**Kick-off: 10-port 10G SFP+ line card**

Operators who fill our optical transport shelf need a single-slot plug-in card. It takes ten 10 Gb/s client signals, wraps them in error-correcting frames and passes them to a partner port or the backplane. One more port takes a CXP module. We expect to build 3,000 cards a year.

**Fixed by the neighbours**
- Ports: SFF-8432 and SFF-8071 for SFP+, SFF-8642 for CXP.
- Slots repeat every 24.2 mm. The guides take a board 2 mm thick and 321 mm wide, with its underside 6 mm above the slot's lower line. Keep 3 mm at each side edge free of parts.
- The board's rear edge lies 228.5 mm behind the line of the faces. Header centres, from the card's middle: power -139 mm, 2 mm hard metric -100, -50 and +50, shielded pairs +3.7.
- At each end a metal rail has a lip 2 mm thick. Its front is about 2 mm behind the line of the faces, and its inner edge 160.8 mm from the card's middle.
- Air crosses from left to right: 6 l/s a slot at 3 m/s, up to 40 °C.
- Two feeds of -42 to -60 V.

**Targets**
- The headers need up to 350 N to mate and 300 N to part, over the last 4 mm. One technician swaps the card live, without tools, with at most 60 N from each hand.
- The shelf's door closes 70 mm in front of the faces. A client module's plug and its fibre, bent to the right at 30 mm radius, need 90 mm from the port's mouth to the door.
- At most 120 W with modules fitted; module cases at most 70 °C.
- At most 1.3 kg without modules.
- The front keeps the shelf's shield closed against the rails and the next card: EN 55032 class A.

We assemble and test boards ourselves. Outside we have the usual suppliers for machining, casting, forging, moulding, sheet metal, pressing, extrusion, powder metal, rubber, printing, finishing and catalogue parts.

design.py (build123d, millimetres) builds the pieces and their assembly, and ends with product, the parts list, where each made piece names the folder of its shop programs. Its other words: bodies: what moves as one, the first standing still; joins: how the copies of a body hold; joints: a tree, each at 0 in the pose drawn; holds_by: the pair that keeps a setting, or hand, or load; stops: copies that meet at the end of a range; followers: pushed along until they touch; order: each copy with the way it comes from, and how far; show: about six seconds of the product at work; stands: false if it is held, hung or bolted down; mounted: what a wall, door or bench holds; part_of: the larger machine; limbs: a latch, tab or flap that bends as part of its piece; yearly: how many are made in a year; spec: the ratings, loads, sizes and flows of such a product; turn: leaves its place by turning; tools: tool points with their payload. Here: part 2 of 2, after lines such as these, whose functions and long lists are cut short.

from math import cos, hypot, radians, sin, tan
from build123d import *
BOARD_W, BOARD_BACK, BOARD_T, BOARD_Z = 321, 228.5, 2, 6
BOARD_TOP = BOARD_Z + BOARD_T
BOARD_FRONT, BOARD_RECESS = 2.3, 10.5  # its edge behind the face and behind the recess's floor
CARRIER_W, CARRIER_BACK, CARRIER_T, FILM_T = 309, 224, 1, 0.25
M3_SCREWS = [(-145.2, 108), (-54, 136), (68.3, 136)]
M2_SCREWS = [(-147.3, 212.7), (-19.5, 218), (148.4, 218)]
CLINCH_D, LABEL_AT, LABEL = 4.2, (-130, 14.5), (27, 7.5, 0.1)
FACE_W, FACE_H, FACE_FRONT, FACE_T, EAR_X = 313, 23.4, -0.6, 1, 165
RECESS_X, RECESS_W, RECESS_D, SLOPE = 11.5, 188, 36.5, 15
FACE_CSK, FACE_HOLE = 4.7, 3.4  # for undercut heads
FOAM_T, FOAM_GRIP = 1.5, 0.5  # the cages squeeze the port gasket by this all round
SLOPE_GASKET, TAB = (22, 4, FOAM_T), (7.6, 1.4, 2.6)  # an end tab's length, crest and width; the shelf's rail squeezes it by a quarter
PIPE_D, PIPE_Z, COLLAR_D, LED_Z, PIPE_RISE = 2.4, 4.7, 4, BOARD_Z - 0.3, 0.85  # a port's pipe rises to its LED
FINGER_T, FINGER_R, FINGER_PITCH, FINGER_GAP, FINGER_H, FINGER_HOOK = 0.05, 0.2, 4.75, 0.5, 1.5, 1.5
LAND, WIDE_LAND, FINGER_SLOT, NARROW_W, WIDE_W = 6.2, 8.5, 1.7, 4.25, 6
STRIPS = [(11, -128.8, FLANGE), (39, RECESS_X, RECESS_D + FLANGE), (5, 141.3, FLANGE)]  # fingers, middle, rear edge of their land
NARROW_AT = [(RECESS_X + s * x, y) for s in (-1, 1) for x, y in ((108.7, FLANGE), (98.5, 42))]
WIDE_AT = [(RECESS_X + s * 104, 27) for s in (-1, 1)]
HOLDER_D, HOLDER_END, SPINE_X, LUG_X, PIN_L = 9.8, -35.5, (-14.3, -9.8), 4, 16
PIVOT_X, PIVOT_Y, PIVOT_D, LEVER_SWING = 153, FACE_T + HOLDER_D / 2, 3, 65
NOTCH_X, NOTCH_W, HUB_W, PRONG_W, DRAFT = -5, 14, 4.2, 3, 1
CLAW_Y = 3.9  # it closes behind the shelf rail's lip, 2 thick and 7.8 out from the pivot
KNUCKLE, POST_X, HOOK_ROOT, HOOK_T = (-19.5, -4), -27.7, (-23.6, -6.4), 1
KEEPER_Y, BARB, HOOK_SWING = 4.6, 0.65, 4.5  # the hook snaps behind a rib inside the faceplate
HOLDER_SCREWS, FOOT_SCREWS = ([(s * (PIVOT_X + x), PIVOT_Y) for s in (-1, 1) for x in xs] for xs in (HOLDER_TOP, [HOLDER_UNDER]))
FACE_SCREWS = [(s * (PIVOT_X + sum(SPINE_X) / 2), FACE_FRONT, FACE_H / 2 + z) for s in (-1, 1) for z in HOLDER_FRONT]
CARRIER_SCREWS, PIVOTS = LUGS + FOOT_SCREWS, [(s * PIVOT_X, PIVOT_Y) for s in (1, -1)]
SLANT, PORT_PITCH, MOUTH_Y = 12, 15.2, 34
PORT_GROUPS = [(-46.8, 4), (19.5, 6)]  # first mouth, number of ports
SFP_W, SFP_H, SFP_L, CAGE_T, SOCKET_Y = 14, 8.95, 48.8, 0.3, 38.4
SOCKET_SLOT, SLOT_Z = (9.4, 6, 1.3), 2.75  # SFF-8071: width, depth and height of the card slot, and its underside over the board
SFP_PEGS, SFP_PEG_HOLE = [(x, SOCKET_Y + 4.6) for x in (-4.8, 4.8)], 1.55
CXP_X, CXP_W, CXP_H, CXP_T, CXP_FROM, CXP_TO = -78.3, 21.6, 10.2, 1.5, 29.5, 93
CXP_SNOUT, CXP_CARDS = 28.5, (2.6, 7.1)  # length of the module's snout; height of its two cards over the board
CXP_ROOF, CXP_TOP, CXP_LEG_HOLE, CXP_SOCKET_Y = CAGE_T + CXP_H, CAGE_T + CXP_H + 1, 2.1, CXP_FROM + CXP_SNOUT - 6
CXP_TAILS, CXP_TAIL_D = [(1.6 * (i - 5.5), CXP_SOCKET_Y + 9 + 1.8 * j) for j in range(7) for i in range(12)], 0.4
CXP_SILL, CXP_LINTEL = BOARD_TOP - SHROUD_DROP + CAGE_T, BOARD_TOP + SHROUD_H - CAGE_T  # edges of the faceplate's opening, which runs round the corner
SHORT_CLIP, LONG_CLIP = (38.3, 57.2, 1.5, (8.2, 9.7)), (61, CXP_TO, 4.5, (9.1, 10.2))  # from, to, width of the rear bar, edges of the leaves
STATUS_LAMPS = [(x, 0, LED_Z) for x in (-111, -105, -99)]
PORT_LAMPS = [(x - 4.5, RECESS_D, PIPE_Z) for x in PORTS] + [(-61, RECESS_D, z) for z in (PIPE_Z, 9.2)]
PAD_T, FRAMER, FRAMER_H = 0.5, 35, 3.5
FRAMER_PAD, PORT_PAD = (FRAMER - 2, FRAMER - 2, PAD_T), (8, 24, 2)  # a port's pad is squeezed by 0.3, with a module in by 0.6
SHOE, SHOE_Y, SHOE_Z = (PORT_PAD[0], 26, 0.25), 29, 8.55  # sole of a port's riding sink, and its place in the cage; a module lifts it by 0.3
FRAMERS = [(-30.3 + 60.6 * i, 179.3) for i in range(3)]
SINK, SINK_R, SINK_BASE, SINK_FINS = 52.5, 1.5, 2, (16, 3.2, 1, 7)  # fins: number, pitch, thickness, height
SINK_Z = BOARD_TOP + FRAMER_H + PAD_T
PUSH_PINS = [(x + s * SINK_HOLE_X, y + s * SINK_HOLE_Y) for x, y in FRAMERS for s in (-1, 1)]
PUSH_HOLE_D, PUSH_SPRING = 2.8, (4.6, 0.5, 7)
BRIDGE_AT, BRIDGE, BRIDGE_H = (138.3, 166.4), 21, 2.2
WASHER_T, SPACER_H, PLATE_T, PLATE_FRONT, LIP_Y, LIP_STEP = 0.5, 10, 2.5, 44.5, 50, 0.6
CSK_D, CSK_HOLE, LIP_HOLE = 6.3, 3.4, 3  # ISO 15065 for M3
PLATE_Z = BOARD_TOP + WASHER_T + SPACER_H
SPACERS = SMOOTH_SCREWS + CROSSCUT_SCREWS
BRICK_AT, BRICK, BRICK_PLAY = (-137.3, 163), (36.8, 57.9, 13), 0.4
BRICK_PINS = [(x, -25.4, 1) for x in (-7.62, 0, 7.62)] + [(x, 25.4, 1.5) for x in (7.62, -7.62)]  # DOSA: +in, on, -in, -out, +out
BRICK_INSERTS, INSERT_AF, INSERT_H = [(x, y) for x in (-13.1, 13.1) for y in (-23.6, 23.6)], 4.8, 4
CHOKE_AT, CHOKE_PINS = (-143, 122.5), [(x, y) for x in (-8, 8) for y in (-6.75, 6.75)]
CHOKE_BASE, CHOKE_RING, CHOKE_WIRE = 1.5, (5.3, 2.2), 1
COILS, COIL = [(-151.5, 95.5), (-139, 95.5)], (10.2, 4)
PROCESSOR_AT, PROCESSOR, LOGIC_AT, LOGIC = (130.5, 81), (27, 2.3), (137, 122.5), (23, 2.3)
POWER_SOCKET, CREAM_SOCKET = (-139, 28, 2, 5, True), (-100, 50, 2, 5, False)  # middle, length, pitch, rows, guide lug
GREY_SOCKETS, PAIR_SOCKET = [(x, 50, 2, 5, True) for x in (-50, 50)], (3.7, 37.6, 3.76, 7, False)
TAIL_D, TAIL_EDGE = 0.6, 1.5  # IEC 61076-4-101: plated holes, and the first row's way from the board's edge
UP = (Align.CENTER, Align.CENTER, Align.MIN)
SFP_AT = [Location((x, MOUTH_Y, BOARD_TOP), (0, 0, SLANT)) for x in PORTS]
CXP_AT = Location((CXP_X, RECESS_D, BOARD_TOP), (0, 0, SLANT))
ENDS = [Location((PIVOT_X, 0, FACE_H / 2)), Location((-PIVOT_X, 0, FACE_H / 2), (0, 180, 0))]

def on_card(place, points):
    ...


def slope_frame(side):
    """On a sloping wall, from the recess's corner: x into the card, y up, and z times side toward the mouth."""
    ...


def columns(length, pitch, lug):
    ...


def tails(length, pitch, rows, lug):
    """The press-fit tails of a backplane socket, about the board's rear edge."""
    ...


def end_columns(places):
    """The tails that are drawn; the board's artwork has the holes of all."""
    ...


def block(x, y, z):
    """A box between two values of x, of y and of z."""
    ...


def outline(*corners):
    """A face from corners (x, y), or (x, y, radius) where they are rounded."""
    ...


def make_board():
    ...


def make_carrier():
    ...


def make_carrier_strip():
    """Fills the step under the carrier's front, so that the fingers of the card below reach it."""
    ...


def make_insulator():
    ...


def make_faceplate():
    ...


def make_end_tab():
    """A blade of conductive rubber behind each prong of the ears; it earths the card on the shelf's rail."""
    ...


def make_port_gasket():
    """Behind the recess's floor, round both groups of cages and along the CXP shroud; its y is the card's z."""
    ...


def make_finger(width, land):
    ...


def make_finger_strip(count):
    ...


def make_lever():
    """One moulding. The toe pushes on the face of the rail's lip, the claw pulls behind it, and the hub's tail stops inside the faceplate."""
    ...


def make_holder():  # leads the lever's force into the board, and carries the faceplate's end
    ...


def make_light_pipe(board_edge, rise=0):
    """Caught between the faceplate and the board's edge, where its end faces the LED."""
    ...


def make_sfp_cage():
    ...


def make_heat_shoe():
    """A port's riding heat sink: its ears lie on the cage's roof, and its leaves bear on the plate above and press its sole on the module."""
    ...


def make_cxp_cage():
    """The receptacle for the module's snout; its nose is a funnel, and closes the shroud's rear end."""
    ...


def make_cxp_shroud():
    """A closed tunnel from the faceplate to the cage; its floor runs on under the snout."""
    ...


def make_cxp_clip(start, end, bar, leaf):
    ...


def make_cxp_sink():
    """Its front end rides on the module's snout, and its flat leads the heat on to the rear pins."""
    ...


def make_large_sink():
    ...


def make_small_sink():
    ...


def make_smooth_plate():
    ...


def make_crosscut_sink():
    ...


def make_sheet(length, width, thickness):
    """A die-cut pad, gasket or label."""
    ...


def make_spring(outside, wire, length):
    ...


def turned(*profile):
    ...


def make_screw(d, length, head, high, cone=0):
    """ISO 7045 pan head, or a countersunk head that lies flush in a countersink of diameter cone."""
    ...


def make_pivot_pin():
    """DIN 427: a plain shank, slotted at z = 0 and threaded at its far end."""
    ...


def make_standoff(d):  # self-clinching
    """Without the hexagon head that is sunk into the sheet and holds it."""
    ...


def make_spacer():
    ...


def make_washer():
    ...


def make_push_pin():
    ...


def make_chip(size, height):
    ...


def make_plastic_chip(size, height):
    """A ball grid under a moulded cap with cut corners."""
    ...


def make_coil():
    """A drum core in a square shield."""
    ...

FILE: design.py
def make_brick():
    width, length, height = BRICK
    with BuildPart() as brick:
        with BuildSketch():
            RectangleRounded(width, length, 1.5)
        extrude(amount=height)
        with BuildSketch(Plane.XY.offset(height)), Locations(BRICK_INSERTS):
            RegularPolygon(INSERT_AF / 2 - 0.02, 6, major_radius=False)
        extrude(amount=-INSERT_H, mode=Mode.SUBTRACT)
        with Locations([(x * (width / 2 - 2), y * (length / 2 - 2), height) for x, y in ((-1, 1), (1, 1), (1, -1))]):
            Hole(1, 0.3)  # rivets of the baseplate
        for x, y, d in BRICK_PINS:
            with Locations((x, y, -BOARD_T - 1)):
                Cylinder(d / 2, BOARD_T + 1, align=UP)
    return brick.part


def make_brick_insert():
    with BuildPart() as insert:
        with BuildSketch():
            RegularPolygon(INSERT_AF / 2, 6, major_radius=False)
            Circle(1.5, mode=Mode.SUBTRACT)
        extrude(amount=-INSERT_H)
    return insert.part

def make_choke():
    """A ring core between a base and a cross-shaped cover."""
    ring, r = CHOKE_RING
    high = 2 * (r + CHOKE_WIRE)
    with BuildPart() as choke:
        Box(19, 16.5, CHOKE_BASE, align=UP)
        with Locations((0, 0, CHOKE_BASE)):
            Box(1.2, 2 * (ring + r), high, align=UP)  # parts the windings
        with Locations((0, 0, CHOKE_BASE + high / 2)):
            Torus(ring, r)
        with BuildSketch(Plane.XY.offset(CHOKE_BASE + high)) as cover:
            Rectangle(16.5, 7.5)
            Rectangle(8, 16)
            fillet(cover.vertices(), 1.8)
        extrude(amount=1.2)
        with Locations(CHOKE_PINS):
            Hole(0.8)
    return choke.part


def make_choke_winding():
    """Seven turns, drawn as rings, and a lead to each pin."""
    (ring, r), wire, (x, y) = CHOKE_RING, CHOKE_WIRE / 2, CHOKE_PINS[-1]
    z = CHOKE_BASE + r + CHOKE_WIRE
    with BuildPart() as winding:
        for angle in range(-60, 61, 20):
            with BuildSketch(Plane.XZ.rotated((0, 0, angle)).offset(-wire)), Locations((ring, z)):
                Circle(r + CHOKE_WIRE)
                Circle(r, mode=Mode.SUBTRACT)
            extrude(amount=CHOKE_WIRE)
        for s in (-1, 1):
            with BuildSketch(Plane(Vector(x, s * y).normalized() * (ring + r + wire) + (0, 0, z), z_dir=(x, s * y, 0))):
                Circle(0.9 * wire)
            extrude(amount=hypot(x, y) - ring - r - wire - 0.8)
    return winding.part


def make_choke_pin():
    return turned((0, 0), (0.8, 0), (0.8, 5.6), (0.4, 6), (0, 6))


def press_tails(places, d):
    """A socket's tails, whose edges close in the board's holes."""
    with BuildPart() as pins:
        with BuildSketch(), Locations(end_columns(places)):
            RegularPolygon(d / 2 + 0.04, 6)
        extrude(amount=-BOARD_T)
    return pins.part


def make_backplane_socket(length, pitch, rows, lug, depth=10.5, gap=False, covered=False):
    """Right-angle socket (IEC 61076-4-101 at a pitch of 2), about the board's rear edge."""
    wafers, height = columns(length, pitch, lug), 2 * rows + 0.5
    with BuildPart() as socket:
        with BuildSketch(Plane.YZ):
            Polygon((-depth, 0), (0.1, 0), (0.1, -1.5), (7, -1.5), (7, height), (1 - depth, height), (-depth, height - 1.5), align=None)
        extrude(amount=length / 2 - 0.05, both=True)
        with Locations([(x + pitch / 2, -depth, height) for x in wafers[:-1]]):  # seams between the wafers
            Box(*((0.8, 1.6, 2 * height - 2) if covered else (0.25, 2 * depth - 1, 0.5)), mode=Mode.SUBTRACT)
        with Locations((0, 0, height)):
            Box(length, 0.3, 0.5, mode=Mode.SUBTRACT)
        with Locations([(x, 7, 0.5 + 2 * row) for x in wafers for row in range(rows)]):
            Box(0.9, 4, 0.9, mode=Mode.SUBTRACT)
        if gap:
            add(block((-2.75, 2.75), (-depth, -0.5), (0, height)), mode=Mode.SUBTRACT)
        if lug:
            with BuildSketch(Plane.XY.offset(height - 3)):
                add(outline((-2, 0), (2, 0), (2, 7.5, 1), (1, 9.3, 0.8), (-1, 9.3, 0.8), (-2, 7.5, 1)))
            extrude(amount=3.6)
        add(press_tails(tails(length, pitch, rows, lug), TAIL_D))
    return socket.part


def make_sfp_socket():  # SFF-8071
    with BuildPart() as socket:
        add(block((-5.6, 5.6), (SOCKET_Y, SOCKET_Y + 9.2), (0, 5.4)))
        with Locations((0, SOCKET_Y, SLOT_Z)):
            Box(*SOCKET_SLOT, align=(Align.CENTER, Align.MIN, Align.MIN), mode=Mode.SUBTRACT)
        with Locations([(x, y, -1) for x, y in SFP_PEGS]):
            Cylinder(0.7, 1, align=UP)
    return socket.part


def make_cxp_socket():  # SFF-8642; its nose enters the module's snout
    body = CXP_FROM + CXP_SNOUT + 0.8
    with BuildPart() as socket:
        add(block((0.3 - CXP_W / 2, CXP_W / 2 - 0.3), (body, body + 15), (0, 9.5)))
        add(block((-9.7, 9.7), (CXP_SOCKET_Y, body), (CXP_CARDS[0] - 1.3, CXP_CARDS[1] + 1.3)))
        with Locations([(0, CXP_SOCKET_Y, z) for z in CXP_CARDS]):
            Box(18.2, 2 * 6.4, 1.2, mode=Mode.SUBTRACT)
        add(press_tails(CXP_TAILS, CXP_TAIL_D))
    return socket.part


if __name__ == "__main__":
    def spread(piece, places, z):
        return [Pos(x, y, z) * piece for x, y in places]

    def copies(piece, places):
        return [place * piece for place in places]

    assembly = Compound(children=[
        Pos(Z=BOARD_Z) * make_board(),  # Board-1
        make_faceplate(),  # Faceplate-1
        Pos(Z=FACE_T) * make_carrier(),  # Carrier-1
        make_carrier_strip(),  # Carrier strip-1
        Pos(Z=FACE_T + CARRIER_T) * make_insulator(),  # Insulator-1
        *spread(make_standoff(3), M3_SCREWS + SPACERS, FACE_T),  # Standoff M3
        *spread(make_standoff(2), M2_SCREWS, FACE_T),  # Standoff M2
        *spread(make_screw(3, 6, 5.6, 2.4), M3_SCREWS + HOLDER_SCREWS, BOARD_TOP),  # Board screw
        *spread(make_screw(2, 5, 4, 1.6), M2_SCREWS, BOARD_TOP),  # Rear screw
        *copies(make_screw(2.5, 5, 4.5, 0.75, FACE_CSK), [Location(p, (90, 0, 0)) for p in FACE_SCREWS]),  # Face screw
        *copies(make_screw(2.5, 6, 4.5, 0.75, FACE_CSK), [Location((*p, 0), (180, 0, 0)) for p in CARRIER_SCREWS]),  # Carrier screw
        Pos(*STRIPS[0][1:], FACE_H) * make_finger_strip(STRIPS[0][0]),  # Left finger strip-1
        Pos(*STRIPS[1][1:], FACE_H) * make_finger_strip(STRIPS[1][0]),  # Long finger strip-1
        Pos(*STRIPS[2][1:], FACE_H) * make_finger_strip(STRIPS[2][0]),  # Right finger strip-1
        *spread(make_finger(NARROW_W, LAND), NARROW_AT, FACE_H),  # Narrow finger
        *spread(make_finger(WIDE_W, WIDE_LAND), WIDE_AT, FACE_H),  # Wide finger

        *copies(make_end_tab(), [end * Pos(FACE_W / 2 - PIVOT_X, FACE_T, s * (NOTCH_W + TAB[2] + 0.4) / 2) for end in ENDS for s in (-1, 1)]),  # End tab
        Location((0, RECESS_D + FACE_T + FOAM_T, 0), (90, 0, 0)) * make_port_gasket(),  # Port gasket-1
        slope_frame(-1) * Location((FACE_T, CXP_SILL - SLOPE_GASKET[1] / 2, -SLOPE_GASKET[0] / 2), (0, 90, 0)) * make_sheet(*SLOPE_GASKET),  # Slope gasket-1
        *copies(make_light_pipe(BOARD_FRONT), [Location(p, (-90, 0, 0)) for p in STATUS_LAMPS]),  # Status light pipe
        *copies(make_light_pipe(BOARD_RECESS, PIPE_RISE), [Location(p, (-90, 0, 180 * (p[2] > BOARD_TOP))) for p in PORT_LAMPS]),  # Port light pipe
        *copies(make_holder(), [Location(at, 180 * i) for i, at in enumerate(PIVOTS)]),  # Lever holder
        *copies(make_lever(), ENDS),  # Lever
        *spread(make_washer(), PIVOTS, (FACE_H + HUB_W) / 2),  # Wave washer
        *spread(make_pivot_pin(), PIVOTS, (FACE_H - PIN_L) / 2),  # Pivot pin
        *copies(make_sfp_cage(), SFP_AT),  # SFP cage
        *copies(make_sfp_socket(), SFP_AT),  # SFP connector
        CXP_AT * make_cxp_cage(),  # CXP cage-1
        CXP_AT * make_cxp_shroud(),  # CXP shroud-1

        CXP_AT * make_cxp_socket(),  # CXP connector-1
        CXP_AT * make_cxp_sink(),  # CXP sink-1
        CXP_AT * make_cxp_clip(*SHORT_CLIP),  # Short clip-1
        CXP_AT * make_cxp_clip(*LONG_CLIP),  # Long clip-1
        *spread(make_chip(FRAMER, FRAMER_H), FRAMERS, BOARD_TOP),  # Framer chip
        *spread(make_sheet(*FRAMER_PAD), FRAMERS, SINK_Z - PAD_T),  # Framer thermal pad
        *spread(make_large_sink(), FRAMERS, SINK_Z),  # Large heat sink
        *spread(make_spring(*PUSH_SPRING), PUSH_PINS, SINK_Z + SINK_BASE),  # Push pin spring
        *spread(make_push_pin(), PUSH_PINS, BOARD_Z),  # Push pin
        Pos(*BRIDGE_AT, BOARD_TOP) * make_chip(BRIDGE, BRIDGE_H),  # Bridge chip-1
        Pos(*BRIDGE_AT, BOARD_TOP + BRIDGE_H) * make_small_sink(),  # Small heat sink-1
        *spread(make_washer(), SPACERS, BOARD_TOP),  # Washer
        *spread(make_spacer(), SPACERS, BOARD_TOP + WASHER_T),  # Spacer
        *copies(make_heat_shoe(), [at * Pos(0, SHOE_Y, SHOE_Z) for at in SFP_AT]),  # Heat shoe
        *copies(make_sheet(*PORT_PAD), [at * Pos(0, SHOE_Y, PLATE_Z - BOARD_TOP - PORT_PAD[2]) for at in SFP_AT]),  # Port thermal pad
        Pos(Z=PLATE_Z) * make_smooth_plate(),  # Smooth plate-1
        Pos(Z=PLATE_Z) * make_crosscut_sink(),  # Cross-cut sink-1
        *spread(make_screw(3, 6, 5.5, 1.65, CSK_D), SPACERS, PLATE_Z + PLATE_T),  # Plate screw
        Pos(*BRICK_AT, BOARD_TOP) * make_brick(),  # Power brick-1
        *spread(make_brick_insert(), on_card(Pos(BRICK_AT), BRICK_INSERTS), BOARD_TOP + BRICK[2]),  # Brick insert
        Pos(*CHOKE_AT, BOARD_TOP) * make_choke(),  # Choke-1
        *copies(make_choke_winding(), [Location((*CHOKE_AT, BOARD_TOP), turn) for turn in (0, 180)]),  # Choke winding
        *spread(make_choke_pin(), on_card(Pos(CHOKE_AT), CHOKE_PINS), BOARD_TOP),  # Choke pin
        *spread(make_coil(), COILS, BOARD_TOP),  # Filter coil
        Pos(*PROCESSOR_AT, BOARD_TOP) * make_plastic_chip(*PROCESSOR),  # Processor-1
        Pos(*LOGIC_AT, BOARD_TOP) * make_plastic_chip(*LOGIC),  # Logic array-1
        Pos(POWER_SOCKET[0], BOARD_BACK, BOARD_TOP) * make_backplane_socket(*POWER_SOCKET[1:], covered=True),  # Power socket-1
        Pos(CREAM_SOCKET[0], BOARD_BACK, BOARD_TOP) * make_backplane_socket(*CREAM_SOCKET[1:], covered=True),  # Cream socket-1
        *spread(make_backplane_socket(*GREY_SOCKETS[0][1:], gap=True), [(x, BOARD_BACK) for x, *_ in GREY_SOCKETS], BOARD_TOP),  # Grey socket
        Pos(PAIR_SOCKET[0], BOARD_BACK, BOARD_TOP) * make_backplane_socket(*PAIR_SOCKET[1:], depth=14),  # Black socket-1
        Pos(*LABEL_AT, BOARD_TOP) * make_sheet(*LABEL),  # Label-1
    ])


def made(folder, material, finish, **more):
    return {"folder": folder, "material": material, "finish": finish, **more}


def bought(name, material, finish, grams, **more):
    return {"bought": name, "material": material, "finish": finish, "grams": grams, **more}


def thread(male, d, pitch, start, end):
    return {"male": male, "d": d, "pitch": pitch, "from": [0, 0, start], "to": [0, 0, end]}


def each(name, count):
    return [f"{name}-{i + 1}" for i in range(count)]


def put(names, way=(0, 0, 1), travel=25):
    return {"put": names, "from": list(way), "travel": travel}


def at_end(i, *point):
    return list((ENDS[i] * Pos(*point)).position)


BRICK_NAME, CHOKE_NAME = "isolated quarter-brick converter, 36-75 V to 12 V 12 A, 5 W loss", "common-mode choke 1 mH 4 A"
PIECES = {
    "Board": made("board", "FR4", "green"),
    "Faceplate": made("faceplate", "zinc", "#d6d3cb paint"),
    "Carrier": made("carrier", "aluminium 5052-H32", "aluminium"),
    "Carrier strip": made("carrier_strip", "aluminium 5052-H32", "aluminium"),
    "Insulator": made("insulator", "PC V0", "black plastic"),
    "Left finger strip": made("left_strip", "stainless spring steel 301", "stainless steel", flexible=True),
    "Long finger strip": made("long_strip", "stainless spring steel 301", "stainless steel", flexible=True),
    "Right finger strip": made("right_strip", "stainless spring steel 301", "stainless steel", flexible=True),
    "Narrow finger": made("narrow_finger", "stainless spring steel 301", "stainless steel", flexible=True),
    "Wide finger": made("wide_finger", "stainless spring steel 301", "stainless steel", flexible=True),
    "End tab": made("end_tab", "silicone", "black rubber"),  # the tabs and both gaskets are of a conductive grade
    "Port gasket": made("port_gasket", "foam", "black foam"),
    "Slope gasket": made("slope_gasket", "foam", "black foam"),
    "Status light pipe": made("status_pipe", "PC V0", "clear"),
    "Port light pipe": made("port_pipe", "PC V0", "clear"),
    "Lever holder": made("holder", "sintered steel", "blackened steel"),
    "Lever": made("lever", "PA66-GF50 V0", "#b9b9b2 plastic"),
    "SFP cage": made("sfp_cage", "nickel silver", "nickel"),
    "Heat shoe": made("heat_shoe", "phosphor bronze", "nickel", flexible=True),
    "CXP cage": made("cxp_cage", "zinc", "nickel"),
    "CXP shroud": made("cxp_shroud", "nickel silver", "nickel"),
    "CXP sink": made("cxp_sink", "aluminium 6063-T6", "black anodised"),
    "Short clip": made("short_clip", "stainless spring steel 301", "stainless steel", flexible=True),
    "Long clip": made("long_clip", "stainless spring steel 301", "stainless steel", flexible=True),
    "Large heat sink": made("large_sink", "aluminium 6063-T6", "aluminium"),
    "Small heat sink": made("small_sink", "aluminium 6063-T6", "aluminium"),
    "Smooth plate": made("smooth_plate", "aluminium 6063-T6", "aluminium"),
    "Cross-cut sink": made("crosscut_sink", "aluminium 6063-T6", "aluminium"),
    "Framer thermal pad": made("framer_pad", "silicone", "grey rubber"),  # both pads are soft and filled to carry heat
    "Port thermal pad": made("port_pad", "silicone", "grey rubber"),
    "Push pin spring": made("push_spring", "spring steel", "steel"),
    "Label": made("label", "PET", "white plastic"),
    "Standoff M3": {"bought": "STANDOFF M3x5"},
    "Standoff M2": bought("self-clinching standoff M2 x 5", "steel", "zinc steel", 0.4, threads=[thread(False, 2, 0.4, 5, 0)]),
    "Board screw": {"bought": "ISO7045 M3x6 with locking patch"},
    "Rear screw": {"bought": "ISO7045 M2x5 with locking patch"},
    "Face screw": bought("undercut countersunk screw for thin sheet, M2.5 x 5, head 4.5 x 0.75, with locking patch", "steel", "zinc steel", 0.2,
                         threads=[thread(True, 2.5, 0.45, -0.75, -5)]),
    "Carrier screw": bought("undercut countersunk screw for thin sheet, M2.5 x 6, head 4.5 x 0.75, with locking patch", "steel", "zinc steel", 0.2,
                            threads=[thread(True, 2.5, 0.45, -0.75, -6)]),
    "Plate screw": bought("countersunk screw ISO 7046 M3 x 6 with locking patch", "steel", "zinc steel", 0.4, threads=[thread(True, 3, 0.5, -1.65, -6)]),
    "Washer": {"bought": "ISO7089 M3"},
    "Spacer": bought("male-female hexagon standoff M3 x 10 + 6, 5.5 across flats, brass", "brass", "brass", 2.2,  # fitted with threadlocker
                     threads=[thread(True, 3, 0.5, -0.75, -6), thread(False, 3, 0.5, SPACER_H, 4)]),
    "Wave washer": bought("light wave spring washer 3.2 x 7, one wave of stainless strip 0.1, free height 0.9, 2.6 N at 0.6", "stainless spring steel 301",
                          "stainless steel", 0.03),
    "Pivot pin": bought("slotted headless screw with shank DIN 427 M3 x 16, with locking patch", "steel", "zinc steel", 0.8,
                        threads=[thread(True, 3, 0.5, PIN_L, PIN_L - 5)]),
    "Push pin": bought("brass heat sink push pin 2.7 x 20", "brass", "brass", 1.1),
    "SFP connector": bought("SFP+ connector, 20 contacts, SFF-8071", "LCP", "black plastic", 0.8),
    "CXP connector": bought("CXP connector, 84 contacts, press-fit", "LCP", "black plastic", 4),
    "Framer chip": bought("OTN framer chip, BGA 35 x 35, 15 W", "copper", "nickel", 14),
    "Bridge chip": bought("backplane bridge chip, BGA 21 x 21, 4 W", "epoxy", "black plastic", 2.5),
    "Power brick": bought(BRICK_NAME, "aluminium", "black paint", 68),
    "Brick insert": bought(BRICK_NAME, "steel", "zinc steel", 0.4),
    "Choke": bought(CHOKE_NAME, "ferrite", "black plastic", 6),
    "Choke winding": bought(CHOKE_NAME, "copper", "copper", 1.1),
    "Choke pin": bought(CHOKE_NAME, "copper", "tin", 0.1),
    "Filter coil": bought("shielded inductor 10 uH 4.4 A, 10 x 10 x 4", "ferrite", "dark grey plastic", 1.5),
    "Processor": bought("communications processor, BGA 27 x 27, 3.4 W", "epoxy", "black plastic", 3.3),
    "Logic array": bought("field-programmable logic array, BGA 23 x 23, 2.5 W", "epoxy", "black plastic", 2.2),
    "Power socket": bought("2 mm hard metric power and guide socket, right-angle, press-fit", "PBT", "#d8ccb0 plastic", 9),
    "Cream socket": bought("2 mm hard metric socket type B, 125 contacts, right-angle, press-fit", "PBT", "#d8ccb0 plastic", 16),
    "Grey socket": bought("2 mm hard metric socket type A, 110 contacts, right-angle, press-fit", "PBT", "#a5a398 plastic", 15),
    "Black socket": bought("shielded pair backplane socket, 10 wafers, right-angle, press-fit", "LCP", "#26222e plastic", 22),
}
SOCKETS = ["Power socket-1", "Cream socket-1", "Grey socket-1", "Grey socket-2", "Black socket-1", "CXP connector-1"]
SOLDERED = each("SFP connector", 10) + each("Framer chip", 3) + each("Filter coil", 2) + ["Bridge chip-1", "Processor-1", "Logic array-1", "Power brick-1", "Choke-1"]
CAGES, CXP_CAGES = each("SFP cage", 10), ["CXP cage-1", "CXP shroud-1"]
GASKETS, PORT_PADS = each("End tab", 4) + ["Port gasket-1", "Slope gasket-1"], each("Port thermal pad", 10)
OUT = (sin(radians(SLANT)), -cos(radians(SLANT)), 0)  # along the ports
FINGERS = dict(zip(["Left finger strip-1", "Long finger strip-1", "Right finger strip-1"] + each("Narrow finger", 4) + each("Wide finger", 2),
                   [(at[-1], LAND) for at in STRIPS + NARROW_AT] + [(y, WIDE_LAND) for _, y in WIDE_AT]))
STANDOFFS = each("Standoff M3", 9) + each("Standoff M2", 3)
PIPES = each("Status light pipe", 3) + each("Port light pipe", 12)
SIDES = list(enumerate(("right", "left")))
HOOK_BOX = [[HOOK_ROOT[0] - 2, HOOK_ROOT[1] + 1, -PRONG_W], [HOOK_ROOT[0] + 2, 2 * KEEPER_Y, PRONG_W]]

product = {
    "name": "10-port 10G SFP+ line card", "yearly": 3000, "pieces": PIECES,
    "stands": False, "mounted": ["Faceplate-1"], "part_of": "optical transport shelf",  # the board's edges, the sockets and the claws hold it
    "bodies": {"card": ["Board-1"],
               **{f"{side} lever": [f"Lever-{i + 1}"] for i, side in SIDES}},
    "joins": [*[[n, "Board-1", "solder"] for n in SOLDERED + CXP_CAGES], *[[n, "Board-1", "press"] for n in SOCKETS + CAGES],
              *[[n, "Carrier-1", "press"] for n in STANDOFFS],  # clinched
              *[[n, "Faceplate-1", "snap"] for n in FINGERS], *[[n, "Faceplate-1", "press"] for n in PIPES],
              *[[n, "Board-1", "snap"] for n in each("Push pin", 6)], *[[n, "Power brick-1", "press"] for n in each("Brick insert", 4)],
              ["Short clip-1", "CXP cage-1", "snap"], ["Long clip-1", "CXP cage-1", "snap"], ["Small heat sink-1", "Bridge chip-1", "glue"],
              *[[f"Framer thermal pad-{i}", f"Large heat sink-{i}", "glue"] for i in (1, 2, 3)],  # the pads cling by their own tack
              *[[n, "Smooth plate-1" if i < PORT_GROUPS[0][1] else "Cross-cut sink-1", "glue"] for i, n in enumerate(PORT_PADS)],
              *[[n, "Faceplate-1", "glue"] for n in GASKETS], ["Insulator-1", "Carrier-1", "glue"], ["Label-1", "Board-1", "glue"]],
    "joints": [{"name": f"{side} lever", "type": "hinge", "on": "card", "moves": f"{side} lever", "at": at_end(i, 0, PIVOT_Y), "axis": [0, 0, 1 - 2 * i],
                "range": [0, LEVER_SWING], "holds_by": [f"Lever-{i + 1}", "Faceplate-1"]} for i, side in SIDES],
    "limbs": [{"name": f"{side} hook", "of": f"Lever-{i + 1}", "box": HOOK_BOX, "at": at_end(i, HOOK_ROOT[0], HOOK_BOX[0][1]), "axis": [0, 0, 2 * i - 1],
               "range": [0, HOOK_SWING]} for i, side in SIDES],
    "followers": [{"joint": f"{side} hook", "between": [f"{side} hook", "Faceplate-1"], "toward": -1} for _, side in SIDES],
    "stops": [{"joint": f"{side} lever", "at": at, "between": [f"Lever-{i + 1}", "Faceplate-1"]} for i, side in SIDES for at in (0, LEVER_SWING)],
    "order": [
        put(["Board-1"]), put(SOLDERED + each("Brick insert", 4) + each("Choke winding", 2) + each("Choke pin", 4)),
        put(SOCKETS[::2]), put(SOCKETS[1::2]), put(CAGES[::2]), put(CAGES[1::2]),
        put(["CXP cage-1"]), put(["CXP shroud-1"], OUT, 75),
        put(["Label-1", "Small heat sink-1"]), put(each("Lever holder", 2), (0, 0, -1)), put(each("Board screw", 7)[3:]),
        put(each("Framer thermal pad", 3)), put(each("Large heat sink", 3)), put(each("Push pin spring", 6)), put(each("Push pin", 6)),
        put(["CXP sink-1"]), put(["Short clip-1", "Long clip-1"]),
        {"group": "carrier", "steps": [put(["Carrier-1"]), put(STANDOFFS, (0, 0, -1)), put(["Insulator-1"])]},
        put(["@carrier"], (0, 0, -1)), put(each("Board screw", 3) + each("Rear screw", 3) + each("Washer", 6)), put(each("Spacer", 6)),
        put(each("Heat shoe", 10)), put(PORT_PADS), put(["Smooth plate-1", "Cross-cut sink-1"]), put(each("Plate screw", 6)),
        {"group": "front", "steps": [
            put(["Faceplate-1"]), put(PIPES, (0, 1, 0)), put(GASKETS, (0, 1, 0)),
            *[{"put": [name], "turn": {"at": [0, y - land - FINGER_R, FACE_H - FACE_T], "axis": [1, 0, 0], "angle": 20}, "path": [[0, -1.4, 0], [0, 0, 10]]}
              for name, (y, land) in FINGERS.items()]]},
        put(["@front"], OUT, 55), put(each("Face screw", len(FACE_SCREWS)), (0, -1, 0)),
        put(["Carrier strip-1"], (0, 0, -1)), put(each("Carrier screw", len(CARRIER_SCREWS)), (0, 0, -1)),
        *[{"put": [f"Lever-{i + 1}"], "turn": {"at": at_end(i, 0, PIVOT_Y), "axis": [0, 0, 1 - 2 * i], "angle": 40}, "path": [[50 - 100 * i, 0, 0]]} for i, _ in SIDES],
        *[put([f"Wave washer-{i + 1}"], (1 - 2 * i, 0, 0)) for i, _ in SIDES], put(each("Pivot pin", 2), (0, 0, -1), 30)],
    "show": [{"move": {"right lever": LEVER_SWING, "left lever": LEVER_SWING}, "seconds": 2.2},
             {"move": {"right lever": 0, "left lever": 0}, "seconds": 2.2}, {"light": True, "seconds": 1.6}],
    "spec": {"size": [2 * EAR_X, 250, FACE_H + FINGER_H], "grams": 1170, "watts": 104,
             "volts": 48,
             "mates": [["SFP cage-1", "SFP cage"]],  # it also mates by the CXP port, the backplane sockets and the board's edges
             "loads": [{"on": f"Lever-{i + 1}", "newtons": 200, "way": [0, 1, 0], "at": at_end(i, 7.8, CLAW_Y)} for i, _ in SIDES],
             "swap": {"pull": [0, -1, 0], "grip": "Lever-1", "release": "right lever", "tools": False},  # both levers
             "air": {"in": [1, 0, 0], "watts": 104, "rise": 15, "m_s": 3, "inlet": 40}},
}
